An integrator of inspection robots needs a sprung, tracked robot chassis to carry its sensors over rubble, sleepers and mud. It sets up each machine for one customer's site, such as a quarry, a demolition site or a tunnel. Payloads differ from site to site, so the ride must be adjustable. Its technicians must be able to change a track, a wheel or an electronic unit with ordinary hand tools. The chassis comes complete with battery, drives and radio. The operator needs a stop button on the machine, and the machine must not roll away when the power is off.

We are a small precision machine shop. There is money for one item of dedicated tooling, and one fitter builds every machine.

| Need | Target or limit |
|---|---|
| Volume | 5 a year |
| Payload | 10 kg |
| Payload fixing | two rows of M5 threads, 265 mm apart; holes 50 and 102 mm each side of the centreline |
| Length × width | at most 1,050 × 520 mm |
| Mass, no payload | at most 28 kg |
| Clearance under hull, laden, level and on a 15° descent | at least 65 mm |
| Bump that the suspension takes up, laden, on level ground | 50 mm |
| Top speed | at least 2.3 m/s |
| Slope, laden | drive up 15°; hold on 15° with power off |
| Supply | 25.2 V; 600 W flat out |
| Running time | 2 h at a mean of 190 W |
| Head-on touch against a wall, laden | 0.8 m/s without damage |
| Surroundings | rain, mud and grit; no immersion |
| Cost of parts and labour | at most €15,000 each, tooling apart |

## Design

I budget 22 kg for the machine, so it weighs 32 kg laden. Spread over ten road wheels that is 32 × 9.81 / 10 = 31 N each. Rubble doesn't share so evenly, and I design for 250 N on a single wheel, more than the whole unladen machine weighs. A blow at full speed is worse on the front wheels: I estimate 420 N upward with half as much sideways, still to be tested.

**Ten wheels that move alone**

Rocking bogies need no springs, but one wheel rises only as its partner drops, so a 50 mm bump still lifts the hull by 25 mm. Torsion bars would cross the hull at pivot height, just where battery and electronics lie, and they are awkward to adjust for each payload. I choose trailing arms with coil-over shocks outside the hull. Bought model-truck shocks have threaded preload collars, which give the integrator its adjustment, and they cost less than dampers made ten at a time.

The arms are 110 mm long and swing from 61° below the hull's line to 3° above it. That moves a wheel 110 × (sin 61° + sin 3°) = 102 mm. Five 80 mm wheels a side stand at 112 mm pitch. The track's tension pulls the end wheels up, so the end springs are stiffer: 8.2 N/mm in front and 8.6 behind, against 6.1 in the middle.

Two tabs on each arm meet one polyurethane bumper beside the pivot. With 250 N on the wheel it takes up to 250 × 110 / 24.4 = 1,130 N, so its shoulder screw stands in a seat in the side plate.

The arms are 6 mm stainless 420, laser-cut, bent, then hardened and tempered. Milling them from solid would need a block 35 mm deep, nearly all of it chips, and the cost limit rules that out. The levers are milled 7075. One lever serves the eight stations behind the front, because its two sets of tapped holes set it at 90° or 120° to the arm. The front lever differs: its shock stands further out, and it carries the nylon shoe that guides the track between idler and first wheel.

**Width, from the motors outward**

The two gearmotors lie end to end across the hull. Each is 34 + 50 + 16 + 10 = 110 mm long with reducer, brake and encoder, so the pair needs 220 of the 238 mm between the walls. Outside each wall, the arms' roots, the four common levers and the pivot caps fit within 34 mm, and the track begins at 37 mm. With 66 mm tracks the whole is 466 mm wide.

The hull is a shallow sealed box between two tall walls. A folded box would still need machined blocks for bearings, gears and pivots. At ten walls a year I mill each from 7075 with its ledges, and pocket it 9 mm deep to leave a 2 mm skin. Three 6061 bulkheads tie the walls together. Floor and lids press on sponge gaskets, and spacers set the squeeze from 3 to 2 mm.

**Getting torque up to a high sprocket**

The sprocket's centre is 77 mm above the pivots. A 48 mm motor on that line would reach 101 mm, far above the deck at 59. So the motor stays low and a half-inch chain makes the step. The ratio is 5 × 45/17 × 30/18 = 22. At 7,000 rpm the sprocket turns at 317 rpm, and at the track's 78.75 mm radius this gives 2.6 m/s.

A 250 W motor gives 0.34 N m, which becomes 6.8 N m at the sprocket after about a tenth is lost. Two tracks then pull 2 × 6.8 / 0.0788 = 173 N. A 15° slope takes 32 × 9.81 × sin 15° = 81 N, which leaves 92 N for rolling resistance. The 0.8 N m brake holds 17.6 N m at each sprocket, or 224 N a track.

The gears are 42CrMo4, hardened, in a greased housing behind a lip seal. The output shaft runs in two 6805 bearings and the sprocket hub in two 6804. The stub axle slides 3 mm in the carrier's slots to take up chain wear. The acetal chain case keeps most grit off, but it isn't an oil bath, so the chain is oiled by hand.

**A track that one tool can make**

A track of separate links would need 104 links a side, with pins, for every machine. The tooling money buys one aluminium mould instead, which makes an endless polyurethane track with horns, lugs and cleats in one shot. A loose core ring in segments frees the inner teeth.

The path changes length as the arms move, so a fixed idler would leave the track slack or overtight. I put the idler on a 25 mm square sliding bar with a 2.35 N/mm spring. It pushes with 80 N at the normal position and 197 N after 50 mm of backward travel. Rated pull in reverse loads the idler with about 154 N, so it stays off its stop. The same springs take a wall: two of them absorb 2 × (80 + 197)/2 × 0.05 = 13.9 J, and 32 kg at 0.8 m/s brings 10.2 J.

**Power and wiring**

600 W at 25.2 V is 24 A, so the main lead is 6 mm² behind a 40 A fuse. The 15 Ah battery holds 378 Wh. The stop button cuts the contactor and both brake coils together. The heavy power leads lie low behind the battery; signal and coil leads and the main board's own supply run over it. No wire goes out to an arm.

**Building and mending it**

Gearmotors go on the walls, walls on the bulkheads, then floor, electronics, battery and front lid. Side plates with pressed-in pivots follow, then arms, shocks, slides and drives. The closed chain is hung on both wheels and slides in with them. The fitter pushes the idler back, loops the track on, closes the rear lid and tapes on the nameplate. The rear lid lifts out between the sprocket carriers. Each wheel is held by one axle, screwed in from outside, and a thin nut behind the arm.

Carriers, triangular plates, chain covers and shoes serve both sides by being turned over, which saves set-ups in such small batches.

**Against the brief**

- Volume: suits 5 a year; only the track has its own tool.
- Payload and fixing: 10 kg on two 6 mm strips with the given M5 pattern; strength to be tested. The strips lie below the wall tops, so a payload wider than 238 mm needs risers.
- Size: met, 949 mm with the idlers fully forward, and 466 mm wide.
- Mass: met on the 22 kg estimate. It could grow to about 24 kg, so it has to be weighed.
- Clearance: to be tested. I estimate 99 mm at the front on level ground and 76 mm on a 15° descent.
- 50 mm bump: to be tested. From 99 mm clearance a front wheel rises 61 mm before its bumper touches. On the descent only about 39 mm is left, so a 50 mm bump there reaches the bumper.
- Speed: met by calculation, 2.6 m/s.
- Slope: met by calculation for pull and holding; grip to be tested.
- Supply: 25.2 V as asked, with wiring sized for 600 W.
- Running time: narrowly missed. 378 / 190 = 1.99 h from a new battery run right down, and less as it ages. Before release the battery must grow to 18 Ah, which gives 25.2 × 18 / 190 = 2.39 h when new. That adds about 0.4 kg, and room for it behind the main board has to be worked out.
- Wall touch: to be tested. The slides take the energy at 0.8 m/s if both idlers touch together from their normal position and the motors no longer pull. Motors at rated pull add up to 173 × 0.05 = 8.7 J, which drives the slides onto their pads. At their peak of 18 N m a sprocket they push with 2 × 18 / 0.0788 = 457 N. So before release the main board must be programmed to cut their pull within (13.9 − 10.2) / 457 = 0.008 m of the touch, or 10 ms at 0.8 m/s; how it tells a wall from a steep step that fast has to be worked out and tested. At full speed the machine carries 108 J, which the slides can't absorb.
- Rain, mud and grit: to be tested.
- Field repair with hand tools: to be tried on the first machine. Battery and electronics lie under the payload and the deck strips, which have to come off first.
- Adjustable ride: every shock has a preload collar; the range is to be tested.
- Stop button: met, on the rear lid.
- Cost: not costed, so the €15,000 limit isn't shown to be met; parts and labour have to be priced before release. Bought shocks, bent arms, shared levers and turned-over parts serve it.

The changes needed before release aren't in the model yet: it still has the 15 Ah battery and 303 pivot shafts and wheel axles, and it lacks the main board's programming to cut the motors' pull at a wall and limit it in reverse.

Some weak spots remain. If a front wheel is also hit sideways, its axle relies on the clamped standoff to keep it from bending, and only a blow test can show whether that is enough. Alone, the 8 mm axle would carry 420 × 0.023 + 210 × 0.05 = 20 N m, or at least 400 MPa. The same blow bends the 12 mm pivot shaft with about 42 N m, or 250 MPa, and annealed stainless 303 can yield at about 200. So shaft and axle must both change to hardened and tempered 420, like the arms, before that test. And peak torque in reverse puts about 400 N on the idler and drives it onto its rubber pad. A spring of (400 − 80) / 50 = 6.4 N/mm would prevent this, but with the same 80 N at rest it would go slack after 12.5 mm of the 33 mm forward travel. Instead the main board must limit reverse torque to 6.8 × 197 / 154 = 8.7 N m a sprocket.

design.py (build123d, millimetres) builds the pieces and their assembly, and ends with product, the parts list, where each made piece names the folder of its shop programs. Its other words: bodies: what moves as one, the first standing still; joins: how the copies of a body hold; joints: a tree, each at 0 in the pose drawn; stops: copies that meet at the end of a range; loops: pins that close a linkage; couples: gears, screws, belts and cables; rolls: how it runs on the floor; springs: their two ends; cables: drawn only; order: each copy with the way it comes from, and how far; show: about six seconds of the product at work; along: threaded on before the wire is fixed; bends: pressed aside as the other moves; carries: the load of its use; yearly: how many are made in a year; spec: the ratings, loads, sizes and flows of such a product; drives: what moves each axis; tools: tool points with their payload. Part 1 of 4:

FILE: design.py
from functools import cache
from math import acos, asin, atan2, cos, degrees, dist, hypot, isclose, pi, radians, sin, tan

from build123d import *


# Hull frame: x rearward from the first arm pivot, z up from the pivots. Pieces of a side are drawn
# in that x-z plane, and their own z points outward. Sizes named H_ are measured outward from the hull wall.


def polar(r, angle, centre=(0, 0)):
    return centre[0] + r * cos(radians(angle)), centre[1] + r * sin(radians(angle))


def bearing_of(a, b):
    return degrees(atan2(b[1] - a[1], b[0] - a[0]))


def turned_by(point, angle, centre=(0, 0)):
    return polar(hypot(*point), bearing_of((0, 0), point) + angle, centre)


def ring_of(r, count, first=0, centre=(0, 0)):
    return [polar(r, first + 360 * k / count, centre) for k in range(count)]


# Threads, screws and fits
THREAD_PITCH = {2.5: 0.45, 3: 0.5, 4: 0.7, 5: 0.8, 6: 1, 8: 1.25, 10: 1, 12: 1, 16: 1, 20: 1, 22: 1}  # fine from M10
CLEAR = {2.5: 2.9, 3: 3.4, 4: 4.5, 5: 5.5, 6: 6.6, 8: 9, 10: 10.5}
HEAD_ROOM = {3: (6.2, 3.3), 4: (7.6, 4.4), 5: (9.2, 5.4), 6: (11, 6.4), 8: (14, 8.4)}
CAP_HEAD = {3: (5.5, 3, 2.5), 4: (7, 4, 3), 5: (8.5, 5, 4), 6: (10, 6, 5), 8: (13, 8, 6)}  # ISO 4762
BUTTON_HEAD = {3: (5.7, 1.65, 2), 4: (7.6, 2.2, 2.5)}  # ISO 7380
FLAT_HEAD = {2.5: (5.6, 1.55, 1.5), 3: (6.72, 1.86, 2)}  # ISO 10642
BEARINGS = {"608": (8, 12.5, 13, 22), "6804": (20, 23.8, 24.3, 32), "6805": (25, 28.8, 29.3, 37)}
BEARING_W = 7
DOWEL_D, DOWEL_L, DOWEL_ROOM = 5, 12, 0.3
DOWEL_SLOT_L, DIAMOND_LAND, DIAMOND_ANGLE = 7, 1, 60  # the second pin of each pair stands in a slot, or is relieved to a diamond
DIAMOND_SHANK_D, DIAMOND_D = 5.02, 4.98  # ISO 286 fits p6 on the shank and f7 over the lands
EDGE_BREAK = 0.3  # cut on walls, side plates, carriers, slide bars, floor and lids, whose edges are drawn square
RELIEF_W, RELIEF_DEPTH, CHIP_ROOM = 2, 0.8, 1
RUN_FIT, BUSH_PLAY, METAL_PRESS, PLASTIC_PRESS, LEAD = 0.04, 0.08, 0.05, 0.1, 0.5  # a bush closes by 0.025 as it is pressed in
BEARING_SEATS = {size: round(sizes[3] - 0.01, 2) for size, sizes in BEARINGS.items()}  # ISO 286 fit M7
JOURNAL_D, SLIDING_SEAT_D = 25.01, 37.01  # ISO 286 fits k5 and H7, for a 6805 whose inner ring turns

# Hull
HALF, WALL_T, WALL_TOP, KEEL = 130, 11, 107, -15
INNER = HALF - WALL_T
NOSE_X = -5
LEDGE_W, LEDGE_T, LEDGE_BOSS_W, LEDGE_BOSS_H, LEDGE_GAP, LEDGE_TAP, SKIN_TAP = 10, 3, 8, 10.5, 0.2, 7, 6
HATCH_HALF, HATCH_LEDGE_W = 110.5, 18  # the rear lid lifts out between the sprocket carriers
FLOOR_T, LID_T = 3, 1.5
GASKET_T, GASKET_GAP, SPACER_D, SPACER_HOLE = 3, 2, 5, 4.6  # a spacer, pushed into the gasket at each screw, sets the squeeze at a third
BELLY, DECK = -8, 59
FLOOR_TOP, LID_UNDER = BELLY + FLOOR_T, DECK - LID_T
RIM_LOW, RIM_HIGH = FLOOR_TOP + GASKET_GAP, LID_UNDER - GASKET_GAP
RIM_MID, RIM_SPAN = (RIM_LOW + RIM_HIGH) / 2, RIM_HIGH - RIM_LOW
FRONT_BULKHEAD, MID_BULKHEAD, REAR_BULKHEAD = (NOSE_X, 5), (455, 471), (585, 606)
TAIL_R = 12
TAIL_X, SEAM_X = REAR_BULKHEAD[1] - TAIL_R, sum(MID_BULKHEAD) / 2
BULKHEAD_SCREW_X, BULKHEAD_SCREW_Z, BULKHEAD_DOWEL_Z = (0, SEAM_X, 592), (8, 44), (18, 34)
BULKHEAD_SCREWS, BULKHEAD_DOWELS = ([(x, z) for x in BULKHEAD_SCREW_X for z in heights] for heights in (BULKHEAD_SCREW_Z, BULKHEAD_DOWEL_Z))
LEDGE_Y, HATCH_Y = INNER - LEDGE_W / 2, INNER - HATCH_LEDGE_W + LEDGE_W / 2
STRIP_X, STRIP_W, STRIP_L, STRIP_T, STRIP_SCREW_GAP = (96, 361), 33, 2 * INNER - 1, 6, 22
PAYLOAD_THREAD, PAYLOAD_HOLES = 5, (-102, -50, 50, 102)
STRIP_SCREW_X = [x + s * STRIP_SCREW_GAP / 2 for x in STRIP_X for s in (-1, 1)]
FLOOR_LEDGE_X, FRONT_LEDGE_X, REAR_LEDGE_X, END_SCREW_Y = [35 + 78 * k for k in range(6)], [35, 188, 269, 425], [488, 562], (-80, 0, 80)
END_SCREW_X = {"nose": 0, "ahead": SEAM_X - 4, "behind": SEAM_X + 4, "tail": 589}


def perimeter(ledge_xs, ledge_y, *ends):
    return [(x, s * ledge_y) for x in ledge_xs for s in (-1, 1)] + [(END_SCREW_X[e], y) for e in ends for y in END_SCREW_Y]


FRONT_LID_SCREWS, STRIP_SCREWS = perimeter(FRONT_LEDGE_X, LEDGE_Y, "nose", "ahead"), perimeter(STRIP_SCREW_X, LEDGE_Y)
REAR_LID_SCREWS = perimeter(REAR_LEDGE_X, HATCH_Y, "behind", "tail")
FLOOR_SCREWS = perimeter(FLOOR_LEDGE_X + REAR_LEDGE_X, LEDGE_Y, "nose", "tail")
CELL_DEPTH, POCKET_R, CELL_R = 9, 3.5, 2.5
BAYS, BAY_Z, BAY_BOSS = [(8 + 111 * k, 116 + 111 * k) for k in range(4)], (-12.5, 60.5), (12, 8)  # behind the side plate
CELL_ROWS = {(99, 105): [(8, 65), (75, 214), (236, 313), (338, 395), (417, 466)],  # from z, to z: spans of x
             (85, 96.5): [(8, 65), (75, 160), (163, 252), (255, 313), (338, 357), (360, 440), (443, 466)],
             (63, 82): [(8, 47), (57, 130), (140, 252), (255, 316), (326, 440), (443, 464)],
             (52, 60.5): [(452, 479)], (21, 41): [(470, 479)], (-4.5, 4.5): [(478, 488)]}
RIB_X = 482
REAR_CELLS = [[(493, -4.5), (528, -4.5), (515, 4.5), (493, 4.5)], [(RIB_X, 8), (510, 8), (499, 18.5), (RIB_X, 18.5)],
              [(RIB_X, 21), (497, 21), (497, 41), (RIB_X, 41), (RIB_X, 35.5), (489.5, 35.5), (489.5, 26.5), (RIB_X, 26.5)],
              [(RIB_X, 43.5), (501, 43.5), (509, 60.5), (RIB_X, 60.5)],
              [(RIB_X, 63), (510, 63), (522, 85), (RIB_X, 95.5), (RIB_X, 77.5), (490.5, 77.5), (490.5, 68.5), (RIB_X, 68.5)],
              [(RIB_X, 98.5), (525, 87), (545, 99), (545, 105), (RIB_X, 105)]]
WALL_SPARE_HOLES = [(485, 31), (475, 47), (475, 14), (473, 0)]
RAIL_HOLES = [(x, 102) for x in (130, 152, 174, 196, 345, 360)]
BEZEL_L, BEZEL_H, BEZEL_T, BEZEL_SCREW_Y, CAMERA_D = 130, 36, 10, 55, 16
ANTENNA_X, ANTENNA_Y, ANTENNA_HOLE = 25, 95, 16  # N bulkhead socket

# Suspension stations
STATIONS, STATION_PITCH, ARM_L = range(5), 112, 110
ARM_BUMP, ARM_DROOP = -3, 61  # degrees below the hull's line; 76 mm up and 25 down from 40
WHEEL_D, DISC_T, HORN_GAP = 80, 9, 17
FACE_RIM, FACE_RECESS = 3, 1
DISC_RIM, DISC_RECESS, BARB = 4.5, 3.5, 0.4
WHEEL_W = 2 * DISC_T + HORN_GAP
BAND_T, CLEAT_H = 2.5, 8
TILT, PIVOT_HEIGHT = 4, 103
AXLE_HEIGHT = WHEEL_D / 2 + BAND_T + CLEAT_H
PIVOTS = [(i * STATION_PITCH, 0) for i in STATIONS]
ARM_ANGLES = [-TILT - degrees(asin((PIVOT_HEIGHT + x * sin(radians(TILT)) - AXLE_HEIGHT) / ARM_L)) for x, _ in PIVOTS]
AXLES = [polar(ARM_L, a, p) for a, p in zip(ARM_ANGLES, PIVOTS)]
H_POCKET, H_PLATE, H_BOSS, H_PAD = 3, 8, 10.5, 12.5
H_ARM, ARM_T, ARM_W, ARM_OFFSET = 12, 6, 16, 29
ARM_ROOT_R, ARM_TIP_R, ARM_BEND_ANGLE, ARM_BEND_R = 18, 12, 45, 10
ARM_BEND_AT, FRONT_ARM_BEND_AT = 39, 49
ARM_SCREW_R, SPIGOT_D = 14, 20
TAB_L, TAB_W = 29, 7
BUMPER_D, BUMPER_L, BUMPER_R = 16, 10, 27
BUMPER_PIN_D, BUMPER_SUNK, BUMPER_THREAD = 8, 2, 6  # the shoulder of its screw stands in a seat
BUMPER_ANGLES = [75, 212, 212, 212, 212]
BUMPERS = [polar(BUMPER_R, a, p) for a, p in zip(BUMPER_ANGLES, PIVOTS)]
TAB_LEAD = degrees(asin((BUMPER_D + TAB_W) / 2 / BUMPER_R))
BUMPER_SQUEEZE = 4  # degrees at the top of the travel, through which the tab presses into the bumper
PIVOT_D, PIVOT_CAP_D, PIVOT_KEY = 12, 16, 6
PIVOT_HEAD_D, PIVOT_HEAD_T, PIVOT_THREAD = 15, 2, 8
BUSH_D, BUSH_L, BUSH_FLANGE_D, BUSH_FLANGE_T = 15, 7, 28, 1.5
LEVER_L, LEVER_HUB_R, LEVER_TIP_R, LEVER_W, LEVER_HOLE_AT, LEVER_HOLE_D = 36, 17.5, 7, 16, 22, 3.2
H_LEVER_FACE = H_ARM + LEVER_W
LEVER_PHASES = [-26, 90, 120, 120, 90]  # from the arm
ARM_SCREW_FIRST = sum(LEVER_PHASES[1:3]) / 2 - 60  # so that one lever takes both phases on both sides
PINS = [polar(LEVER_L, a + b, p) for a, b, p in zip(ARM_ANGLES, LEVER_PHASES, PIVOTS)]
ANCHORS = [(x, 63) for x in (102, 15, 111, 223, 351)]
ANCHOR_SCREWS, ANCHOR_BASE_T, ANCHOR_R = [(-12.5, -5), (-12.5, 5)], 3, 7
FORK_ROOT, ANCHOR_FORK_ROOT = 11, 5.5
H_SHOCK, H_FRONT_SHOCK, EYE_W, EYE_D, FORK_W, PIN_D = 22, 44, 6, 10, 6.2, 4
H_SHOCKS = [H_FRONT_SHOCK] + 4 * [H_SHOCK]
PIN_L, PIN_THREAD_L, PIN_FLOAT = 10, 4, 0.1
SHOCK_D, SHOCK_BODY_L, ROD_D, ROD_L, COLLAR_D, COLLAR_L, RETAINER_AT, SEAT_AT = 12, 68, 4, 82, 18, 13, 21, 24
SHOCK_SPRING_D = 18
SHOCK_SPRINGS = {"Front": (2.5, 13, 98, 79), "Middle": (2.4, 14.5, 91, 77), "Rear": (2.5, 12.5, 91, 86)}  # wire, coils, free, fitted; 8.2, 6.1 and 8.6 N/mm
SPRING_KINDS = ["Front", "Middle", "Middle", "Middle", "Rear"]
SHOCK_LENGTHS = [dist(a, p) for a, p in zip(ANCHORS, PINS)]
SPRING_STARTS = [length - SEAT_AT - SHOCK_SPRINGS[kind][3] for length, kind in zip(SHOCK_LENGTHS, SPRING_KINDS)]
TRIANGLE, TRIANGLE_R, TRIANGLE_T, POST_D = [(74, 64), (157, 20), (172, 67)], 8, 3, 8
H_TRIANGLE = H_FRONT_SHOCK - (H_SHOCK - H_PAD) - TRIANGLE_T
TRIANGLE_WINDOW = [(138, 47, 8), (151, 34, 5), (159, 57, 5), (137, 57, 5)]
H_TRACK = 70
H_WHEEL = H_TRACK - WHEEL_W / 2
H_ARM_TIP = H_ARM + ARM_OFFSET
WHEEL_HUB_D, WHEEL_COLLAR_D, AXLE_D, WINDOWS = 28, 32, 8, 6
WHEEL_ANGLES = [0, 40, 60, 40, 80]
WHEEL_WINDOW = [(24, -2.5, 4.2), (27.5, -5.5, 4.5), (27.5, 5.5, 4.5), (24, 2.5, 4.2)]
SHOE_PHASE, SHOE_REACH, SHOE_R, SHOE_HALF, SHOE_TIP_R, SHOE_RIM = 265, 42, 90, 19, 7, 4.5
SHOE_BOLTS, SHOE_BOSS_R, SHOE_OPENING = [(8.5, -18), (13, 15.5)], 5.5, [(28, 8, 4), (28, -12, 4)]
SHOE_SLOT_DEPTH, SHOE_RAMP_AT, SHOE_RAMP_ANGLE = 21.5, 25, -58  # the slot's floor follows the face, and falls away toward the idler

# Side plate
PLATE_TOP, PEAKS, PEAK_SCREW_Z, PEAK_SCREW_GAP = 73, (225, 406), 101.5, 12
PLATE_OUTLINE = [(-15, KEEL), (468, KEEL), (468, 27), (PEAKS[1] + 12, WALL_TOP), (PEAKS[1] - 12, WALL_TOP), (372, PLATE_TOP), (260, PLATE_TOP),
                 (PEAKS[0] + 12, WALL_TOP), (PEAKS[0] - 12, WALL_TOP), (190, PLATE_TOP), (-16, PLATE_TOP), (-27, 62), (-15, 42)]
PLATE_POCKETS = [
    [(409, -4), (430, -4), (430, 18), (462, 18), (462, 27), (409, 96)],
    [(353, -4), (404, -4), (404, 98), (381, 66), (363, 66), (363, 48), (353, 36)],
    [(293, -4), (319, -4), (319, 44), (312, 67), (293, 67)],
    [(241, -4), (287, -4), (287, 67), (241, 67)],
    [(178, -4), (207, -4), (207, 36), (193, 46), (193, 56), (178, 56)],
    [(129, -4), (147, -4), (147, 32), (168, 32), (168, 52), (129, 52)],
    [(20, -4), (80, -4), (50, 20)], [(18, 4), (45, 25), (18, 46)], [(55, 25), (95, -7), (95, 52)], [(26, 48), (50, 30), (78, 50), (62, 57), (30, 57)],
    [(204, 77), (246, 77), (PEAKS[0], 99)],
    *[[(x - 12, 18), (x + 12, 18), (x + 12, 49), (x - 12, 49)] for x, _ in PIVOTS[1:4]]]
PLATE_SCREWS = [(x + s * PEAK_SCREW_GAP / 2, PEAK_SCREW_Z) for x in PEAKS for s in (-1, 1)] + [(x, -10) for x in (50, 173, 290, 407)] + [(52, 66)]
PLATE_DOWELS = [(135, 66), (321, 66)]
SPARE_HOLES = [(-9, 54), (199, 54), (323, 54), (329, 61)]

# Idler slide
SLIDE_Z, H_SLIDE, BAR_W, BAR_HEAD_W = 93, 28, 25, 32
IDLER, IDLER_D, IDLER_HUB_D, IDLER_COLLAR_D = (-83, SLIDE_Z), 125, 42, 47
IDLER_WINDOW = [(35, -6, 6), (42, -10, 7), (42, 10, 7), (35, 6, 6)]
BAR_HEAD_REACH, DOG_BONE_R, IDLER_SEAT_DEPTH = 17, 1.6, 6
BAR_SLOT_W = 16  # the lands beside it run on the liners' flats
GUIDE_X, GUIDE_L, GUIDE_W, GUIDE_COVER_T, NAMEPLATE_T = 36, 96, 40, 4, 1
LINER_W, LINER_L, LINER_AT, LINER_PLAY = 30, 16, 33, 0.2
GUIDE_MOUTH_W, GUIDE_LIP_T = 26, 3  # a lip at each end of the channel takes the end pad
H_GUIDE_FACE = H_SLIDE + LINER_W / 2
PLUG_D, PLUG_PIP_D = 16, 5
GUIDE_SCREWS = [(x, y) for x in (-34, 34) for y in (-8, 8)]
GUIDE_COVER_SCREWS = [(x, y) for x in (-43, 0, 43) for y in (-17.5, 17.5)]
GUIDE_PANEL, GUIDE_PANEL_HOLES = (44, 27, 0.5), [(x, y) for x in (-5.5, 5.5) for y in (-10, 10)]
SEAT_X, SEAT_L, SEAT_SOCKET, SEAT_VENT_AT, SEAT_VENT_D, END_PAD_T = 121, 29, 8, 20, 3, 4
SPRING_ROD_D, SPRING_ROD_END, ROD_STUD = 20, 345, 10
BRACKET_X, BRACKET_L, BRACKET_EYE_T, BRACKET_FOOT_T, BRACKET_BORE, ROD_BUSH_FLANGE = 297, 44, 12, 6, 24, 2
BRACKET_SCREWS = [(x, y) for x in (21, 36) for y in (-6, 6)]
SLIDE_SPRING = (3, 29, 20, 179)  # wire, outside, coils, free; 2.35 N/mm, 197 N at the back stop against 154 N from rated pull in reverse
SLIDE_SPRING_L = BRACKET_X - ROD_BUSH_FLANGE - SEAT_X - SEAT_L
SLIDE_BACK = GUIDE_X - GUIDE_L / 2 - END_PAD_T - IDLER[0] - BAR_HEAD_REACH
SLIDE_FORWARD = SEAT_X - END_PAD_T - GUIDE_X - GUIDE_L / 2

# Track drive
SPROCKET, OUTPUT = (672, 77), (565.5, 44)
CHAIN_ANGLE, CHAIN_SPAN = bearing_of(OUTPUT, SPROCKET), dist(OUTPUT, SPROCKET)
MODULE, PINION_TEETH, GEAR_TEETH, BACKLASH, REDUCER_RATIO = 1.5, 17, 45, 0.12, 5
GEAR_SPAN, NOSE_ANGLE = MODULE * (PINION_TEETH + GEAR_TEETH) / 2, CHAIN_ANGLE + 180
MOTOR = polar(GEAR_SPAN, NOSE_ANGLE, OUTPUT)
H_GEAR, GEAR_HOLES, GEAR_HOLE_D = (0.5, 8.5), ring_of(21.5, 9), 11
HOUSING_R, HOUSING_NOSE_R, HOUSING_FLANGE_T, H_HOUSING, HOUSING_BOSS_D = 57, 23, 5, 14, 44
HOUSING_SCREWS = [polar(51, s * a) for a in (45, 85, 125, 162) for s in (-1, 1)]
HOUSING_DOWELS, JACKING_HOLES = ([polar(51, s * a) for s in (-1, 1)] for a in (105, 65))
H_OUTER_BEARING, SEAL_D, SEAL_W = 9.5, 32, 4
H_INNER_BEARING = -0.5 - BEARING_W
REDUCER_D, REDUCER_L, REDUCER_PILOT_D, PILOT_DEPTH, REDUCER_SHAFT_D = 42, 34, 28, 2.5, 10
REDUCER_SCREWS = ring_of(17.5, 4, 45)
MOTOR_D, MOTOR_L, BRAKE_L, ENCODER_L, MOTOR_SCREWS = 48, 50, 16, 10, ring_of(28, 4, 45)
H_PINION, PINION_KEY, CHAIN_KEY = -5, (3, 3, 10), (6, 6, 14)  # DIN 6885
CHAIN_PITCH, ROLLER_D, LINK_H, CHAIN_PIN_L = 12.7, 7.75, 9.9, 10.2  # ISO 606 081
CHAIN_LINKS, SMALL_TEETH, LARGE_TEETH, H_CHAIN, CHAIN_WHEEL_T = 42, 18, 30, 24, 3
CHAIN_RIM, TOOTH_RELIEF, TOOTH_RELIEF_L = 3.5, 0.8, 4.5  # the blank's rim over the pitch circle; tooth side relief to ISO 606
TAKE_UP = 3  # the stub axle slides back in the carrier's slots, for 1% of chain wear
H_CHAIN_WHEEL = H_CHAIN - CHAIN_WHEEL_T / 2
CHAIN_SEAT_D, CHAIN_HUB_D, H_CHAIN_HUB_END, NUT_THREAD, NUT_D, NUT_T = 22, 44, 40, 20, 32, 6  # KM4 ring nuts
CASE_R, CASE_BIG_R, CASE_RIM, CASE_FLOOR_T, H_CASE_FACE, CASE_COVER_T = 52, 78, 6.5, 2, 31, 2
CASE_SCREW_COUNT, COVER_GAP = 15, 0.75
DRAIN_D, DRAIN_ANGLE = 4, 255
CASE_MOUNTS = ring_of(40, 4, 45)
CARRIER_T, CARRIER_THREAD, CARRIER_SCREWS, CARRIER_DOWELS = 8, 6, [(471, 73), (473, 100), (598, 98)], [(486, 73), (609, 88)]
CARRIER_NOSE_X, CARRIER_WINDOWS = 470, [(518, 85), (562, 85)]
LUG, LUG_R = (582, 104), 22
STUB_SCREWS, STUB_FLANGE_D, STUB_FLANGE_T, STUB_SHANK_D, H_HUB = ring_of(19, 4, 45), 48, 8, 28, 19
CARRIER_SLOTS = [turned_by(p, CHAIN_ANGLE, SPROCKET) for p in STUB_SCREWS]
SHIELD_D, H_SHIELD = 38, (H_HOUSING - 2.3, H_HOUSING - 0.3)  # a collar that covers the slot in the chain case
HUB_HEX, HUB_NECK_D, HUB_FLANGE_D, HUB_SPIGOT_D, HUB_SCREWS = 45, 54, 68, 40, ring_of(30, 6, 30)
SPROCKET_D, SPROCKET_W, SPROCKET_TEETH, SPROCKET_CORE_D = 155, 62, 25, 62
SPROCKET_RECESS_D, SPROCKET_RECESS, FACE_BOSS, FACE_BOSS_H = 116, 16, 57, 4
BACK_RECESS_D, BACK_RECESS, SPROCKET_BOSS = 128, 18.5, 55
SPROCKET_WINDOW, SPROCKET_GAP = [(39, -7, 7), (42, -10, 8), (42, 10, 8), (39, 7, 7)], [(71, 0, 3.5), (79, 0, 6)]
H_HUB_END = H_TRACK + SPROCKET_W / 2 - SPROCKET_RECESS + FACE_BOSS_H + 1

# Track
TRACK_W, TRACK_PITCHES, TOP_SAG_R, REAR_SAG_R = 66, 104, 10000, 190
HORN, LUG_TOOTH, CLEAT = (20, 5, 2, 14, 7), (8, 6, 2.5, 12, 9), (CLEAT_H, 5, 3, 62, 50)  # high; thick and wide at root and tip
LUG_AT = 26

BOARD, BOARD_SIZE, BOARD_T, STANDOFF_L = (85, -10), (80, 100), 1.6, 10
BOARD_HOLES = [(x, y) for x in (-35, 35) for y in (-45, 45)]
BOARD_PLUGS = {"stop": (24, -36), "coil": (24, -26), "left brake": (24, -16), "left driver": (24, -3.5), "power": (24, 9), "right driver": (24, 21.5),
               "right brake": (24, 34), "radio": (-14, 42), "camera": (-33, 10)}
STANDOFF_TOP = BELLY + STANDOFF_L
STANDOFF_D, STANDOFF_TAP = {3: 4.2, 4: 7.1}, 6.5
BATTERY, BATTERY_SIZE, BATTERY_GAP = (208, 0), (136, 200, 44), 5  # it hangs by its ears, clear of the floor
BATTERY_EARS = [(x, y) for x in (-75, 75) for y in (-65, 65)]
RADIO, FUSE, CONTACTOR, BLOCK, SHUNT, CHARGE_FUSE = (80, 80), (362, -93), (356, -58), (345, 0), (350, 58), (350, 94)
DRIVERS = [(425, -30), (425, 30)]
MODULE_FEET = {"radio": [(-28, 0), (28, 0)], "fuse": [(-10, 0), (10, 0)], "contactor": [(-11, 0), (11, 0)], "block": [(0, -11), (0, 11)],
               "driver": [(0, -20), (0, 20)], "shunt": [(-24, 0), (24, 0)], "guard": [(-10, 0), (10, 0)]}
FLOOR_MODULES = [("radio", RADIO), ("fuse", FUSE), ("contactor", CONTACTOR), ("block", BLOCK), ("shunt", SHUNT), ("guard", CHARGE_FUSE)] + [("driver", p) for p in DRIVERS]
MODULE_SCREWS = [(p[0] + x, p[1] + y) for kind, p in FLOOR_MODULES for x, y in MODULE_FEET[kind]]
MAIN_SWITCH, CHARGE_SOCKET, STOP_BUTTON = (415, -90), (415, 90), (565, 0)  # behind the payload; the stop is reached from the tail
FRONT_PANEL_HOLES = [(MAIN_SWITCH, 22), (CHARGE_SOCKET, 16)] + [((ANTENNA_X, s * ANTENNA_Y), ANTENNA_HOLE) for s in (-1, 1)]
REAR_PANEL_HOLES = [(STOP_BUTTON, 22)]

UP, DOWN = (0, 0, 1), (0, 0, -1)
BASE = (Align.CENTER, Align.CENTER, Align.MIN)
HANG = (Align.CENTER, Align.CENTER, Align.MAX)


# Outlines

def belt(circles):
    """A band laid anticlockwise round circles (x, y, r), r negative where it curves outward: each circle with the heading in and the angle of wrap."""
    headings = [bearing_of(a, b) - degrees(asin(max(-1, min(1, (b[2] - a[2]) / dist(a[:2], b[:2]))))) for a, b in zip(circles, circles[1:] + circles[:1])]
    return [(c, headings[k - 1], (headings[k] - headings[k - 1]) % (360 if c[2] > 0 else -360)) for k, c in enumerate(circles)]


def on_circle(circle, heading):
    return polar(circle[2], heading - 90, circle)


def belt_runs(circles):
    """Each wrap and each straight of the band: its length, and the point and heading at a distance along it."""
    runs, wraps = [], belt(circles)
    for (c, heading, wrap_angle), (after, out, _) in zip(wraps, wraps[1:] + wraps[:1]):
        runs.append((radians(wrap_angle) * c[2], lambda s, c=c, a=heading: (on_circle(c, a + degrees(s / c[2])), a + degrees(s / c[2]))))
        runs.append((dist(on_circle(c, out), on_circle(after, out)), lambda s, c=c, a=out: (polar(s, a, on_circle(c, a)), a)))
    return runs


def belt_stations(circles, count, heading):
    """Evenly spaced points and headings along the band, the first where it lies on the first circle at that heading."""
    runs, stations = belt_runs(circles), []
    length = sum(run for run, _ in runs)
    first = radians((heading - belt(circles)[0][1]) % 360) * circles[0][2]
    for k in range(count):
        s = (first + k * length / count) % length
        for run, place in runs:
            if s <= run:
                stations.append(place(s))
                break
            s -= run
    return stations


def grown(circles, by):
    return [(x, y, r + by) for x, y, r in circles]


def hollow_between(a, b, r):
    """The circle of a hollow curve that touches circles a and b from outside."""
    span, ra, rb = dist(a[:2], b[:2]), a[2] + r, b[2] + r
    return (*polar(ra, bearing_of(a, b) - degrees(acos((span ** 2 + ra ** 2 - rb ** 2) / (2 * span * ra))), a), -r)


def wrap(circles):
    """The sketch inside a band round circles."""
    wraps = belt(circles)
    with BuildSketch() as sketch:
        with BuildLine():
            for (c, heading, angle), (after, out, _) in zip(wraps, wraps[1:] + wraps[:1]):
                end, start = on_circle(c, out), on_circle(after, out)
                touching = dist(end, start) < 0.01
                ThreePointArc(on_circle(c, heading), on_circle(c, heading + angle / 2), start if touching else end)
                if not touching:
                    Line(end, start)
        make_face()
    return sketch.sketch


def rounded(points, r):
    with BuildSketch() as sketch:
        Polygon(*points, align=None)
        fillet(sketch.vertices(), r)
    return sketch.sketch


def sharp(sketch):
    """The corners of an outline at which its edges don't run on smoothly."""
    edges = sketch.edges()
    meeting = lambda v: [e % t for e in edges for t in (0, 1) if (e @ t - Vector(v)).length < 1e-4]
    return [v for v in sketch.vertices() if len(ways := meeting(v)) == 2 and abs(ways[0].dot(ways[1])) < 0.999]


def bevelled(points):
    """An outline whose points may carry a chamfer as their third number."""
    result = []
    for before, point, after in zip(points[-1:] + points[:-1], points, points[1:] + points[:1]):
        result += [polar(point[2], bearing_of(point, other), point) for other in (before, after)] if len(point) > 2 else [point]
    return result


def relief(d, thread_end, shoulder):
    """The groove in which a thread runs out."""
    return [(d / 2, thread_end), (d / 2 - RELIEF_DEPTH, thread_end), (d / 2 - RELIEF_DEPTH, shoulder)]


def half_section(points):
    """The sketch that a turned piece is revolved from: radius, height and perhaps a chamfer."""
    with BuildSketch(Plane.XZ) as sketch:
        Polygon(*bevelled(points), align=None)
    return sketch.sketch


def toothed(teeth):
    """An involute spur gear of 20 degrees with a tooth on +x."""
    pitch_r = MODULE * teeth / 2
    base, tip, root = pitch_r * cos(radians(20)), pitch_r + MODULE, pitch_r - 1.25 * MODULE
    involute = lambda r: degrees(tan(a := acos(min(1, base / r))) - a)
    half = lambda r: 90 / teeth - degrees(BACKLASH / 4 / pitch_r) + involute(pitch_r) - involute(r)
    flank = [max(base, root), pitch_r, tip]
    with BuildSketch() as sketch:
        with BuildLine():
            for angle in (360 * k / teeth for k in range(teeth)):
                for s in (-1, 1):
                    ThreePointArc(*[polar(r, angle + s * half(r)) for r in flank])
                    if root < base:
                        Line(polar(root, angle + s * half(base)), polar(base, angle + s * half(base)))
                ThreePointArc(*[polar(tip, angle + s * half(tip)) for s in (-1, 0, 1)])
                ThreePointArc(polar(root, angle + half(root)), polar(root, angle + 180 / teeth), polar(root, angle + 360 / teeth - half(root)))
        make_face()
    return sketch.sketch


def chain_radius(teeth):
    return CHAIN_PITCH / 2 / sin(pi / teeth)


def chain_teeth(teeth):
    """A chain wheel with a roller seat on +x."""
    seats, tips = ring_of(chain_radius(teeth), teeth), ring_of(chain_radius(teeth) + 1.6, teeth, 180 / teeth)
    return wrap([c for seat, tip in zip(seats, tips) for c in ((*seat, -4.1), (*tip, 1.5))])


def chain_rim(teeth, low):
    """The rim in a chain wheel's half section, relieved on both faces to lead the links on."""
    r, high = chain_radius(teeth) + CHAIN_RIM, low + CHAIN_WHEEL_T
    return [(r - TOOTH_RELIEF_L, low), (r, low + TOOTH_RELIEF), (r, high - TOOTH_RELIEF), (r - TOOTH_RELIEF_L, high)]


def square_hole(width):
    """A milled square hole with room in its corners for a sharp bar."""
    with BuildSketch() as sketch:
        Rectangle(width, width)
        with PolarLocations(hypot(width, width) / 2 - DOG_BONE_R + 0.05, 4, 45):
            Circle(DOG_BONE_R)
    return sketch.sketch


def slot(d, start, angle):
    """A hole drawn out by the chain's take-up."""
    with BuildSketch() as sketch:
        with Locations(polar(TAKE_UP / 2, angle, start)):
            SlotCenterToCenter(TAKE_UP, d, rotation=angle)
    return sketch.sketch


def hexagon(across_flats, r):
    return rounded(ring_of(across_flats / 2 / cos(pi / 6), 6, 30), r)


# Features

def facing(way, points, z=None):
    """Places on a face that looks that way."""
    return [Plane(p if z is None else (*p[:2], z), z_dir=way).location for p in points]


def drill(places, d, depth, lead=0):
    with Locations(*places):
        Cylinder(d / 2, depth, align=HANG, mode=Mode.SUBTRACT)
        if lead:
            Cone(d / 2, d / 2 + lead, lead, align=HANG, mode=Mode.SUBTRACT)


def tap(places, d, depth):
    """A blind tapped hole, with its core two pitches deeper."""
    drill(places, d, depth)
    drill(places, d - THREAD_PITCH[d], depth + 2 * THREAD_PITCH[d])


def dowel_hole(places, depth):
    """A blind reamed hole, with its drilled core a little deeper."""
    drill(places, DOWEL_D, depth + DOWEL_ROOM)
    drill(places, DOWEL_D - 0.2, depth + 1)


def hole_and_slot(hole, other, thick):
    """For a pair of dowels: the hole places the plate, and the slot, which points at it, keeps the plate from turning."""
    drill(facing(UP, [hole], thick), DOWEL_D, thick)
    with BuildSketch() as seat:
        with Locations(other):
            SlotOverall(DOWEL_SLOT_L, DOWEL_D + RUN_FIT, rotation=bearing_of(hole, other))
    layer(seat.sketch, 0, thick, Mode.SUBTRACT)


def counterbore(places, d, depth, sunk=0):
    drill(places, CLEAR[d], depth)
    drill(places, HEAD_ROOM[d][0], HEAD_ROOM[d][1] + sunk)


def countersink(places, d, depth):
    drill(places, CLEAR[d], depth, (FLAT_HEAD[d][0] - CLEAR[d]) / 2)


def layer(sketch, low, high, mode=Mode.ADD):
    extrude(Pos(0, 0, low) * sketch, high - low, dir=UP, mode=mode)


def pattern(sketch, count, first=0):
    return Sketch([face for k in range(count) for face in (Rot(0, 0, first + 360 * k / count) * sketch).faces()])


def edges_at(part, z):
    return part.edges().filter_by(lambda e: abs((e @ 0).Z - z) + abs((e @ 0.5).Z - z) + abs((e @ 1).Z - z) < 1e-4)


def shifted(points, by):
    return [(x + by[0], y + by[1]) for x, y in points]


def handed(part):
    """The piece for the right side."""
    with BuildPart() as other:
        add(part)
        mirror(about=Plane.XZ, mode=Mode.REPLACE)
    return other.part


def sleeve_section(outside, bore, length, edge=0):
    corner = (edge,) if edge else ()
    return [(bore / 2, 0), (outside / 2, 0, *corner), (outside / 2, length, *corner), (bore / 2, length)]


def sleeve(*sizes):
    with BuildPart() as part:
        revolve(half_section(sleeve_section(*sizes)), Axis.Z)
    return part.part


# Hull

WALL_THROUGH_M4 = PLATE_SCREWS + shifted(GUIDE_SCREWS, (GUIDE_X, SLIDE_Z)) + shifted(BRACKET_SCREWS, (BRACKET_X, SLIDE_Z))


def wall_cells():
    """The pockets between the wall's ribs; those at the rear follow the gear housing, and go round their bosses."""
    bosses = [x for x, z in PLATE_SCREWS if z < 0]
    bays = [[*with_bosses(span, BAY_Z[0], bosses, *BAY_BOSS), (span[1], BAY_Z[1]), (span[0], BAY_Z[1])] for span in BAYS]
    cells = [[(x0, z0), (x1, z0), (x1, z1), (x0, z1)] for (z0, z1), spans in CELL_ROWS.items() for x0, x1 in spans]
    return Sketch([rounded(bay, POCKET_R).face() for bay in bays] + [rounded(cell, CELL_R).face() for cell in cells + REAR_CELLS])


def with_bosses(span, z, xs, wide, high):
    """An edge along x that steps aside at each screw."""
    steps = [(x + s * wide / 2, z + up * high) for x in xs if span[0] < x < span[1] for s, up in ((-1, 0), (-1, 1), (1, 1), (1, 0))]
    return [(span[0], z), *steps, (span[1], z)]


def ledge(span, screw_xs, rim, way):
    """A shelf for the floor or a lid, thickened at each screw."""
    with BuildSketch() as shelf:
        Polygon(*with_bosses(span, rim + way * LEDGE_T, sorted(screw_xs), LEDGE_BOSS_W, way * (LEDGE_BOSS_H - LEDGE_T)), (span[1], rim), (span[0], rim), align=None)
        fillet([v for v in shelf.vertices() if span[0] + 1 < v.X < span[1] - 1], POCKET_R)
    return shelf.sketch


FRONT_BAY, REAR_BAY = ((a[1] + LEDGE_GAP, b[0] - LEDGE_GAP) for a, b in ((FRONT_BULKHEAD, MID_BULKHEAD), (MID_BULKHEAD, REAR_BULKHEAD)))
LEDGES = [(FRONT_BAY, FLOOR_LEDGE_X, RIM_LOW, 1, LEDGE_W), (REAR_BAY, REAR_LEDGE_X, RIM_LOW, 1, LEDGE_W),
          (FRONT_BAY, FRONT_LEDGE_X + STRIP_SCREW_X, RIM_HIGH, -1, LEDGE_W), (REAR_BAY, REAR_LEDGE_X, RIM_HIGH, -1, HATCH_LEDGE_W)]


@cache
def make_left_wall():
    on_housing = lambda points: [turned_by(p, NOSE_ANGLE, OUTPUT) for p in points]
    with BuildPart() as wall:
        layer(wrap([(NOSE_X + 4, KEEL + 4, 4), (462, KEEL + 4, 4), (480, BELLY - 8, -8), (526, BELLY - 8, -8), (*OUTPUT, HOUSING_R),
                    (606, WALL_TOP - 12, 12), (NOSE_X + 4, WALL_TOP - 4, 4)]), -WALL_T, 0)
        for span, screw_xs, rim, way, width in LEDGES:
            layer(ledge(span, screw_xs, rim, way), -WALL_T - width, -WALL_T)
            tap(facing((0, -way, 0), [(x, rim, LEDGE_W / 2 - WALL_T - width) for x in screw_xs]), 3, LEDGE_TAP)
        layer(wall_cells(), -CELL_DEPTH, 0, Mode.SUBTRACT)
        drill(facing(UP, WALL_THROUGH_M4, 0), 4, WALL_T)
        drill(facing(UP, RAIL_HOLES, 0), CLEAR[3], WALL_T)
        tap(facing(UP, WALL_SPARE_HOLES, 0), 3, 6.5)
        counterbore(facing(UP, CARRIER_SCREWS, 0), CARRIER_THREAD, WALL_T)
        drill(facing(UP, PLATE_DOWELS + CARRIER_DOWELS, 0), DOWEL_D, WALL_T)
        counterbore(facing(UP, BULKHEAD_SCREWS, 0), 4, WALL_T)
        dowel_hole(facing(DOWN, BULKHEAD_DOWELS, -WALL_T), DOWEL_L / 2)
        tap(facing(UP, on_housing(HOUSING_SCREWS), 0), 3, 6.5)
        dowel_hole(facing(UP, on_housing(HOUSING_DOWELS), 0), DOWEL_L - HOUSING_FLANGE_T)
        drill(facing(UP, [OUTPUT], 0), SLIDING_SEAT_D, -H_INNER_BEARING, LEAD)
        drill(facing(UP, [OUTPUT], 0), 33, 1 - H_INNER_BEARING)
        drill(facing(UP, [MOTOR], 0), 20, WALL_T)  # the reducer's shaft, pilot and screws
        counterbore(facing(UP, shifted(REDUCER_SCREWS, MOTOR), 0), 3, WALL_T)
        drill(facing(DOWN, [MOTOR], -WALL_T), REDUCER_PILOT_D, PILOT_DEPTH, LEAD)
    return wall.part


def make_right_wall():
    return handed(make_left_wall())


def bulkhead_screws(span, screw_x, top, bottom):
    """Tapped and dowel holes of a bulkhead, which is drawn with x across the hull, y up from its middle and z rearward from its front face."""
    for s in (-1, 1):
        tap(facing((s, 0, 0), [(s * INNER, z - RIM_MID, screw_x - span[0]) for z in BULKHEAD_SCREW_Z]), 4, 11)
        drill(facing((s, 0, 0), [(s * INNER, z - RIM_MID, screw_x - span[0]) for z in BULKHEAD_DOWEL_Z]), DOWEL_D, DOWEL_L / 2 + 2 * CHIP_ROOM)
    for s, ends in ((1, top), (-1, bottom)):
        if ends:
            tap(facing((0, s, 0), [(y, s * RIM_SPAN / 2, END_SCREW_X[e] - span[0]) for e in ends for y in END_SCREW_Y]), 3, SKIN_TAP)


def make_front_bulkhead():
    thick = FRONT_BULKHEAD[1] - FRONT_BULKHEAD[0]
    with BuildPart() as bulkhead:
        Box(2 * INNER, RIM_SPAN, thick, align=BASE)
        chamfer(edges_at(bulkhead, thick), LEAD)
        with BuildSketch(Plane.XY.offset(thick)):
            with Locations(*[(s * x, 0) for s in (-1, 1) for x in (31, 82)]):
                RectangleRounded(38, 40, 7)
        extrude(amount=2 - thick, mode=Mode.SUBTRACT)
        drill(facing(UP, [(0, 0)], thick), CAMERA_D, thick)
        tap(facing(DOWN, [(s * BEZEL_SCREW_Y, 0) for s in (-1, 1)], 0), 4, 5.5)
        bulkhead_screws(FRONT_BULKHEAD, BULKHEAD_SCREW_X[0], ["nose"], ["nose"])
    return bulkhead.part


def make_middle_bulkhead():
    thick = MID_BULKHEAD[1] - MID_BULKHEAD[0]
    with BuildPart() as bulkhead:
        Box(2 * INNER, RIM_SPAN, thick, align=BASE)
        chamfer(edges_at(bulkhead, 0) + edges_at(bulkhead, thick), LEAD)
        with BuildSketch():
            with Locations((-53, -3), (53, -3)):
                RectangleRounded(100, 46, 7)
        extrude(amount=thick, mode=Mode.SUBTRACT)
        bulkhead_screws(MID_BULKHEAD, BULKHEAD_SCREW_X[1], ["ahead", "behind"], [])
    return bulkhead.part


def make_rear_bulkhead():
    thick = REAR_BULKHEAD[1] - REAR_BULKHEAD[0]
    with BuildPart() as bulkhead:
        Box(2 * INNER, RIM_SPAN, thick, align=BASE)
        fillet(edges_at(bulkhead, thick).filter_by(Axis.X), TAIL_R)
        chamfer(edges_at(bulkhead, 0), LEAD)
        with BuildSketch():
            with Locations((-53, 0), (53, 0)):
                RectangleRounded(100, 40, 7)
        extrude(amount=thick - 3, mode=Mode.SUBTRACT)
        bulkhead_screws(REAR_BULKHEAD, BULKHEAD_SCREW_X[2], ["tail"], ["tail"])
    return bulkhead.part


FLOOR_SPAN, FRONT_LID_SPAN, REAR_LID_SPAN = (NOSE_X, TAIL_X), (NOSE_X, SEAM_X - 0.2), (SEAM_X + 0.2, TAIL_X)


def panel(span, thick, holes, half=INNER - 0.2, opening=None):
    """A sheet that lies between the walls; with an opening, a gasket."""
    length, middle = span[1] - span[0], sum(span) / 2
    with BuildPart() as sheet:
        with BuildSketch():
            with Locations((middle, 0)):
                RectangleRounded(length, 2 * half, 1)
                if opening:
                    RectangleRounded(length - 2 * LEDGE_W, 2 * opening, 3, mode=Mode.SUBTRACT)
            for point, d in holes:
                with Locations(point):
                    Circle(d / 2, mode=Mode.SUBTRACT)
        extrude(amount=thick)
    return sheet.part


def holes_of(d, points):
    return [(p, d) for p in points]


def make_floor():
    standoffs = holes_of(STANDOFF_D[3], shifted(BOARD_HOLES, BOARD)) + holes_of(STANDOFF_D[4], shifted(BATTERY_EARS, BATTERY))
    sheet = panel(FLOOR_SPAN, FLOOR_T, standoffs)
    with BuildPart() as floor:
        add(sheet)
        countersink(facing(DOWN, FLOOR_SCREWS + MODULE_SCREWS, 0), 3, FLOOR_T)
    return floor.part


def make_front_lid():
    return panel(FRONT_LID_SPAN, LID_T, holes_of(CLEAR[3], FRONT_LID_SCREWS + STRIP_SCREWS) + FRONT_PANEL_HOLES)


def make_rear_lid():
    return panel(REAR_LID_SPAN, LID_T, holes_of(CLEAR[3], REAR_LID_SCREWS) + REAR_PANEL_HOLES, HATCH_HALF)


def make_floor_gasket():
    return panel(FLOOR_SPAN, GASKET_T, holes_of(SPACER_HOLE, FLOOR_SCREWS), opening=INNER - LEDGE_W)


def make_front_gasket():
    return panel(FRONT_LID_SPAN, GASKET_T, holes_of(SPACER_HOLE, FRONT_LID_SCREWS + STRIP_SCREWS), opening=INNER - LEDGE_W)


def make_rear_gasket():
    return panel(REAR_LID_SPAN, GASKET_T, holes_of(SPACER_HOLE, REAR_LID_SCREWS), HATCH_HALF, INNER - HATCH_LEDGE_W)


def make_deck_strip():
    """It is screwed through the lid to both walls, and the payload is screwed to it."""
    with BuildPart() as strip:
        with BuildSketch():
            RectangleRounded(STRIP_L, STRIP_W, 2)
        extrude(amount=STRIP_T)
        chamfer(edges_at(strip, STRIP_T), 1)
        with BuildSketch(Plane.XY.offset(STRIP_T)):
            with Locations((-78, 0), (78, 0)):
                RectangleRounded(32, 10, POCKET_R)
        extrude(amount=-STRIP_T / 2, mode=Mode.SUBTRACT)
        counterbore(facing(UP, [(a * LEDGE_Y, b * STRIP_SCREW_GAP / 2) for a in (-1, 1) for b in (-1, 1)], STRIP_T), 3, STRIP_T)
        drill(facing(UP, [(y, 0) for y in PAYLOAD_HOLES], STRIP_T), PAYLOAD_THREAD, STRIP_T)
    return strip.part


def make_bezel():
    x, y = BEZEL_L / 2, BEZEL_H / 2
    with BuildPart() as bezel:
        layer(rounded([(x, 0), (x - y, y), (y - x, y), (-x, 0), (y - x, -y), (x - y, -y)], 5), 0, BEZEL_T)
        chamfer(edges_at(bezel, BEZEL_T), 1.5)
        with BuildSketch(Plane.XY.offset(BEZEL_T)):
            RectangleRounded(86, 24, 7)
        extrude(amount=-6, mode=Mode.SUBTRACT)
        drill(facing(UP, [(0, 0)], BEZEL_T), CAMERA_D + 1, BEZEL_T)
        counterbore(facing(UP, [(s * BEZEL_SCREW_Y, 0) for s in (-1, 1)], BEZEL_T), 4, BEZEL_T)
    return bezel.part


# Suspension

ANCHOR_FOOT = [(0, 0, ANCHOR_R), (*ANCHOR_SCREWS[1], 4.5), (*ANCHOR_SCREWS[0], 4.5)]
FRONT_ANCHOR_SCREWS = [turned_by(p, 180, ANCHORS[0]) for p in ANCHOR_SCREWS]
PLATE_ANCHOR_SCREWS = [p for anchor in ANCHORS[1:] for p in shifted(ANCHOR_SCREWS, anchor)]


@cache
def make_left_side_plate():
    with BuildPart() as plate:
        with BuildSketch() as outline:
            Polygon(*PLATE_OUTLINE, align=None)
            with Locations(*BUMPERS[1:]):
                Circle(BUMPER_D / 2 - 0.5)
            fillet(sharp(outline), 4)
        extrude(amount=H_PLATE, dir=UP)
        layer(Sketch([rounded(points, POCKET_R).face() for points in PLATE_POCKETS]), H_POCKET, H_PLATE, Mode.SUBTRACT)
        with BuildSketch():
            with Locations(*PIVOTS):
                Circle(13)
            with Locations(*BUMPERS):
                Circle(BUMPER_D / 2 - 1.5)
        extrude(amount=H_BOSS)
        with BuildSketch():
            with Locations(*ANCHORS[1:]):
                add(wrap(ANCHOR_FOOT))
            with Locations(*TRIANGLE):
                Circle(POST_D / 2 + 1)
        extrude(amount=H_PAD)
        drill(facing(DOWN, PIVOTS, 0), PIVOT_D, H_BOSS)
        drill(facing(DOWN, PIVOTS, 0), PIVOT_HEAD_D + 1, PIVOT_HEAD_T)
        drill(facing(UP, TRIANGLE, H_PAD), 4, H_PAD)
        drill(facing(UP, BUMPERS, H_BOSS), BUMPER_THREAD, H_BOSS)
        drill(facing(UP, BUMPERS, H_BOSS), BUMPER_PIN_D, BUMPER_SUNK)
        drill(facing(UP, PLATE_ANCHOR_SCREWS + SPARE_HOLES, H_PAD), 3, H_PAD)
        hole_and_slot(*PLATE_DOWELS, H_PLATE)
        counterbore(facing(UP, PLATE_SCREWS, H_PLATE), 4, H_PLATE)
    return plate.part


def make_right_side_plate():
    return handed(make_left_side_plate())


def arm_plan(bumper_angle, length=ARM_L):
    """An arm seen along its pivot, with a tab that meets the bumper at each end of the travel."""
    with BuildSketch() as plan:
        Circle(ARM_ROOT_R)
        Rectangle(length, ARM_W, align=(Align.MIN, Align.CENTER))
        with Locations((length, 0)):
            Circle(ARM_TIP_R)
        for angle in (bumper_angle - TAB_LEAD + ARM_BUMP + BUMPER_SQUEEZE, bumper_angle + TAB_LEAD + ARM_DROOP):
            with Locations(polar(TAB_L / 2, angle)):
                SlotOverall(TAB_L, TAB_W, rotation=angle)
        fillet(sharp(plan), 2)
    return plan.sketch


ARM_SCREWS = ring_of(ARM_SCREW_R, 3, ARM_SCREW_FIRST)


@cache
def arm(bumper_angle, bend_at):
    run, skew = ARM_OFFSET / tan(radians(ARM_BEND_ANGLE)), ARM_T / 2 * tan(radians(ARM_BEND_ANGLE / 2))
    ends = -TAB_L - 1, ARM_L + ARM_TIP_R + 1
    inside = [(bend_at - skew, ARM_T), (bend_at + run + skew, ARM_OFFSET)]
    outside = [(bend_at + skew, 0), (bend_at + run - skew, ARM_OFFSET + ARM_T)]
    with BuildPart() as part:
        with BuildSketch(Plane.XZ) as edge_view:
            Polygon((ends[0], 0), outside[0], inside[1], (ends[1], ARM_OFFSET), (ends[1], ARM_OFFSET + ARM_T), outside[1], inside[0], (ends[0], ARM_T), align=None)
            for corners, r in ((inside, ARM_BEND_R), (outside, ARM_BEND_R + ARM_T)):
                fillet([v for v in edge_view.vertices() if any(dist((v.X, v.Y), c) < 1e-4 for c in corners)], r)
        extrude(amount=TAB_L + 1, both=True)
        layer(arm_plan(bumper_angle), 0, ARM_OFFSET + ARM_T, Mode.INTERSECT)
        drill(facing(UP, [(0, 0)], ARM_T), SPIGOT_D, ARM_T)
        drill(facing(UP, [(ARM_L, 0)], ARM_OFFSET + ARM_T), AXLE_D, ARM_T)  # tapped; a thin nut locks the axle
        countersink(facing(DOWN, ARM_SCREWS, 0), 3, ARM_T)
    return part.part


def make_left_arm():
    return arm(BUMPER_ANGLES[1], ARM_BEND_AT)


def make_right_arm():
    return handed(make_left_arm())


def make_left_front_arm():
    return arm(BUMPER_ANGLES[0], FRONT_ARM_BEND_AT)


def make_right_front_arm():
    return handed(make_left_front_arm())

def lever_hub(screws):
    """The spigot for the arm and the seat of the bushes, alike on all levers, and the tapped holes at the places given."""
    Cylinder((SPIGOT_D - RUN_FIT) / 2, ARM_T, align=BASE)
    drill(facing(UP, [(0, 0)], LEVER_W), BUSH_D, LEVER_W, LEAD)
    drill(facing(DOWN, [(0, 0)], 0), BUSH_D, LEVER_W, LEAD)
    tap(facing(DOWN, screws, ARM_T), 3, 7)


def make_lever():
    fork = H_SHOCK - H_ARM
    with BuildPart() as lever:
        blade = wrap([(0, 0, LEVER_TIP_R + 3), (LEVER_L, 0, LEVER_TIP_R)])
        with BuildSketch() as outline:
            Circle(LEVER_HUB_R)
            add(blade)
            fillet(sharp(outline), 5)
        layer(outline.sketch, ARM_T, LEVER_W)
        with BuildSketch() as cheek:
            add(outline.sketch)
            with Locations((ARM_ROOT_R + 1, 0)):
                Rectangle(LEVER_L, LEVER_L, align=(Align.MIN, Align.CENTER), mode=Mode.INTERSECT)
        layer(cheek.sketch, 1, ARM_T)
        with Locations((LEVER_L, 0, fork)):
            Box(2 * FORK_ROOT, LEVER_L, FORK_W, mode=Mode.SUBTRACT)
        lever_hub([turned_by(p, -phase) for phase in LEVER_PHASES[1:3] for p in ARM_SCREWS])
        drill(facing(UP, [(LEVER_L, 0)], LEVER_W), 3, LEVER_W)
        drill(facing(UP, [(LEVER_L, 0)], LEVER_W), PIN_D, PIN_L - PIN_FLOAT)
        drill(facing(UP, [(LEVER_HOLE_AT, 0)], LEVER_W), LEVER_HOLE_D, LEVER_W)
    return lever.part


FRONT_PIN = polar(LEVER_L, LEVER_PHASES[0])
SHOE_POSTS = [turned_by(p, SHOE_PHASE) for p in SHOE_BOLTS]


@cache
def make_left_front_lever():
    shock_top, shoe_top = H_FRONT_SHOCK - FORK_W / 2 - H_ARM, H_WHEEL - H_ARM
    with BuildPart() as lever:
        with BuildSketch() as outline:
            Circle(LEVER_HUB_R)
            add(wrap([(0, 0, LEVER_TIP_R + 3), (*FRONT_PIN, LEVER_TIP_R - 1)]))
            add(wrap([(0, 0, LEVER_TIP_R), *[(*p, SHOE_BOSS_R) for p in SHOE_POSTS]]))
            fillet(sharp(outline), 4.5)
        layer(outline.sketch, ARM_T, LEVER_W)
        with Locations((*FRONT_PIN, LEVER_W)):
            Cylinder(LEVER_TIP_R - 1, shock_top - LEVER_W, align=BASE)
        with Locations(*[(*p, LEVER_W) for p in SHOE_POSTS]):
            Cylinder(SHOE_BOSS_R, shoe_top - LEVER_W, align=BASE)
        lever_hub(ARM_SCREWS)
        drill(facing(UP, [FRONT_PIN], shock_top), PIN_D, PIN_L - FORK_W)
        tap(facing(UP, [FRONT_PIN], shock_top - PIN_L + FORK_W), 3, PIN_THREAD_L + 1)
        tap(facing(UP, SHOE_POSTS, shoe_top), 5, 12)
        drill(facing(UP, [polar(LEVER_HOLE_AT, LEVER_PHASES[0])], LEVER_W), LEVER_HOLE_D, LEVER_W)
    return lever.part


def make_right_front_lever():
    return handed(make_left_front_lever())


def bush_section(flange_d):
    seat = (BUSH_D + METAL_PRESS) / 2
    return [(PIVOT_D / 2, -BUSH_L), (seat, -BUSH_L, LEAD), (seat, 0), (flange_d / 2, 0), (flange_d / 2, BUSH_FLANGE_T, 0.3), (PIVOT_D / 2, BUSH_FLANGE_T, 0.3)]


def make_pivot_bush():
    with BuildPart() as bush:
        revolve(half_section(bush_section(BUSH_FLANGE_D)), Axis.Z)
    return bush.part


def make_inner_bush():  # its flange leaves the arm's screws free
    with BuildPart() as bush:
        revolve(half_section(bush_section(SPIGOT_D)), Axis.Z)
    return bush.part


H_PIVOT_END, PIVOT_SEAT_R, PIVOT_JOURNAL_R = H_LEVER_FACE + BUSH_FLANGE_T + 0.2, (PIVOT_D + METAL_PRESS) / 2, (PIVOT_D - BUSH_PLAY) / 2
PIVOT_TAP, PIVOT_MOUTH = 13.5, (8.2, 3)
PIVOT_SECTION = [(0, 0.2), (PIVOT_HEAD_D / 2, 0.2, 0.3), (PIVOT_HEAD_D / 2, PIVOT_HEAD_T), (PIVOT_SEAT_R, PIVOT_HEAD_T), (PIVOT_SEAT_R, H_BOSS - LEAD),
                 (PIVOT_JOURNAL_R, H_BOSS), (PIVOT_JOURNAL_R, H_PIVOT_END, LEAD), (0, H_PIVOT_END)]


def make_pivot_shaft():  # pressed through the side plate from behind
    with BuildPart() as shaft:
        revolve(half_section(PIVOT_SECTION), Axis.Z)
        drill(facing(UP, [(0, 0)], H_PIVOT_END), *PIVOT_MOUTH)
        tap(facing(UP, [(0, 0)], H_PIVOT_END), PIVOT_THREAD, PIVOT_TAP)
    return shaft.part


CAP_T, CAP_SOCKET, CAP_CHIP_ROOM, CAP_STUD, CAP_RUN_OUT = 3.5, 2, 0.5, 12, 2
PIVOT_CAP_SECTION = [(0, -CAP_STUD), (PIVOT_THREAD / 2, -CAP_STUD, 0.8), (PIVOT_THREAD / 2, 0), (PIVOT_CAP_D / 2, 0), (PIVOT_CAP_D / 2, CAP_T, LEAD), (0, CAP_T)]


def socket_hole(across_flats):
    return across_flats - (0.1 if across_flats <= 13 else 0.25)


def socket(across_flats, top, depth, chip_room=CHIP_ROOM):
    """A broached hexagon socket over its drilled hole."""
    with BuildSketch(Plane.XY.offset(top)) as key:
        RegularPolygon(across_flats / 2, 6, major_radius=False)
    extrude(key.sketch, -depth, mode=Mode.SUBTRACT)
    if chip_room:
        drill(facing(UP, [(0, 0)], top), socket_hole(across_flats), depth + chip_room)


def make_pivot_cap():
    with BuildPart() as cap:
        revolve(half_section(PIVOT_CAP_SECTION), Axis.Z)
        socket(PIVOT_KEY, CAP_T, CAP_SOCKET, CAP_CHIP_ROOM)
    return cap.part


def make_shock_anchor():
    fork, top = H_SHOCK - H_PAD, H_LEVER_FACE - H_PAD
    with BuildPart() as anchor:
        layer(wrap(ANCHOR_FOOT), 0, ANCHOR_BASE_T)
        layer(wrap([(0, 0, ANCHOR_R), (-7, 5, 2), (-7, -5, 2)]), ANCHOR_BASE_T, top)
        with Locations((-ANCHOR_FORK_ROOT, 0, fork)):
            Box(3 * ANCHOR_R, 3 * ANCHOR_R, FORK_W, align=(Align.MIN, Align.CENTER, Align.CENTER), mode=Mode.SUBTRACT)
        drill(facing(UP, [(0, 0)], top), 3, top)
        drill(facing(UP, [(0, 0)], top), PIN_D, PIN_L - PIN_FLOAT)
        drill(facing(UP, ANCHOR_SCREWS, ANCHOR_BASE_T), CLEAR[3], ANCHOR_BASE_T)
    return anchor.part


def make_triangle_plate():
    with BuildPart() as plate:
        with BuildSketch():
            add(wrap([(*p, TRIANGLE_R) for p in TRIANGLE]))
            add(wrap(TRIANGLE_WINDOW), mode=Mode.SUBTRACT)
        extrude(amount=TRIANGLE_T, dir=UP)
        drill(facing(UP, TRIANGLE, TRIANGLE_T), CLEAR[4], TRIANGLE_T)
        drill(facing(UP, FRONT_ANCHOR_SCREWS, TRIANGLE_T), 3, TRIANGLE_T)
    return plate.part


TRIANGLE_POST = (POST_D, CLEAR[4], H_TRIANGLE - H_PAD, 0.3)


def make_triangle_post():
    return sleeve(*TRIANGLE_POST)


def shock_spring(kind):
    wire, _, _, fitted = SHOCK_SPRINGS[kind]
    return sleeve(SHOCK_SPRING_D, SHOCK_SPRING_D - 2 * wire, fitted)


def make_front_spring():
    return shock_spring("Front")


def make_middle_spring():
    return shock_spring("Middle")


def make_rear_spring():
    return shock_spring("Rear")


SHOE_ARC = (SHOE_REACH - SHOE_R, 0, SHOE_R)


def shoe_core():
    """What the slot leaves of the shoe: the horns pass it by 1 mm or more, wherever the arm and the idler stand."""
    with BuildSketch() as core:
        with Locations(SHOE_ARC[:2]):
            Circle(SHOE_R - SHOE_SLOT_DEPTH)
        with Locations(Location((*polar(SHOE_RAMP_AT, SHOE_RAMP_ANGLE), 0), SHOE_RAMP_ANGLE)):
            Rectangle(SHOE_R, 3 * SHOE_R, align=(Align.MIN, Align.CENTER), mode=Mode.SUBTRACT)
        fillet(sharp(core), 2)
    return core.sketch


def make_shoe():
    tips = [(*polar(SHOE_R - SHOE_TIP_R, s * SHOE_HALF, SHOE_ARC), SHOE_TIP_R) for s in (-1, 1)]
    loop = [tips[0], SHOE_ARC, tips[1], (*SHOE_BOLTS[1], SHOE_BOSS_R), (*SHOE_BOLTS[0], SHOE_BOSS_R)]
    ends = [(*polar(SHOE_R - SHOE_RIM - POCKET_R, s * SHOE_HALF, SHOE_ARC), POCKET_R) for s in (-1, 1)]
    opening = [ends[0], *grown([SHOE_ARC], -SHOE_RIM), ends[1], *SHOE_OPENING]
    core = shoe_core()
    with BuildPart() as shoe:
        with BuildSketch():
            add(wrap(loop))
            add(wrap(opening), mode=Mode.SUBTRACT)
        extrude(amount=WHEEL_W, dir=UP)
        with BuildSketch(Plane.XY.offset(DISC_T)):
            Circle(SHOE_R)
            add(core, mode=Mode.SUBTRACT)
        extrude(amount=HORN_GAP, dir=UP, mode=Mode.SUBTRACT)
        drill(facing(UP, SHOE_BOLTS, WHEEL_W), CLEAR[5], WHEEL_W)
    return shoe.part
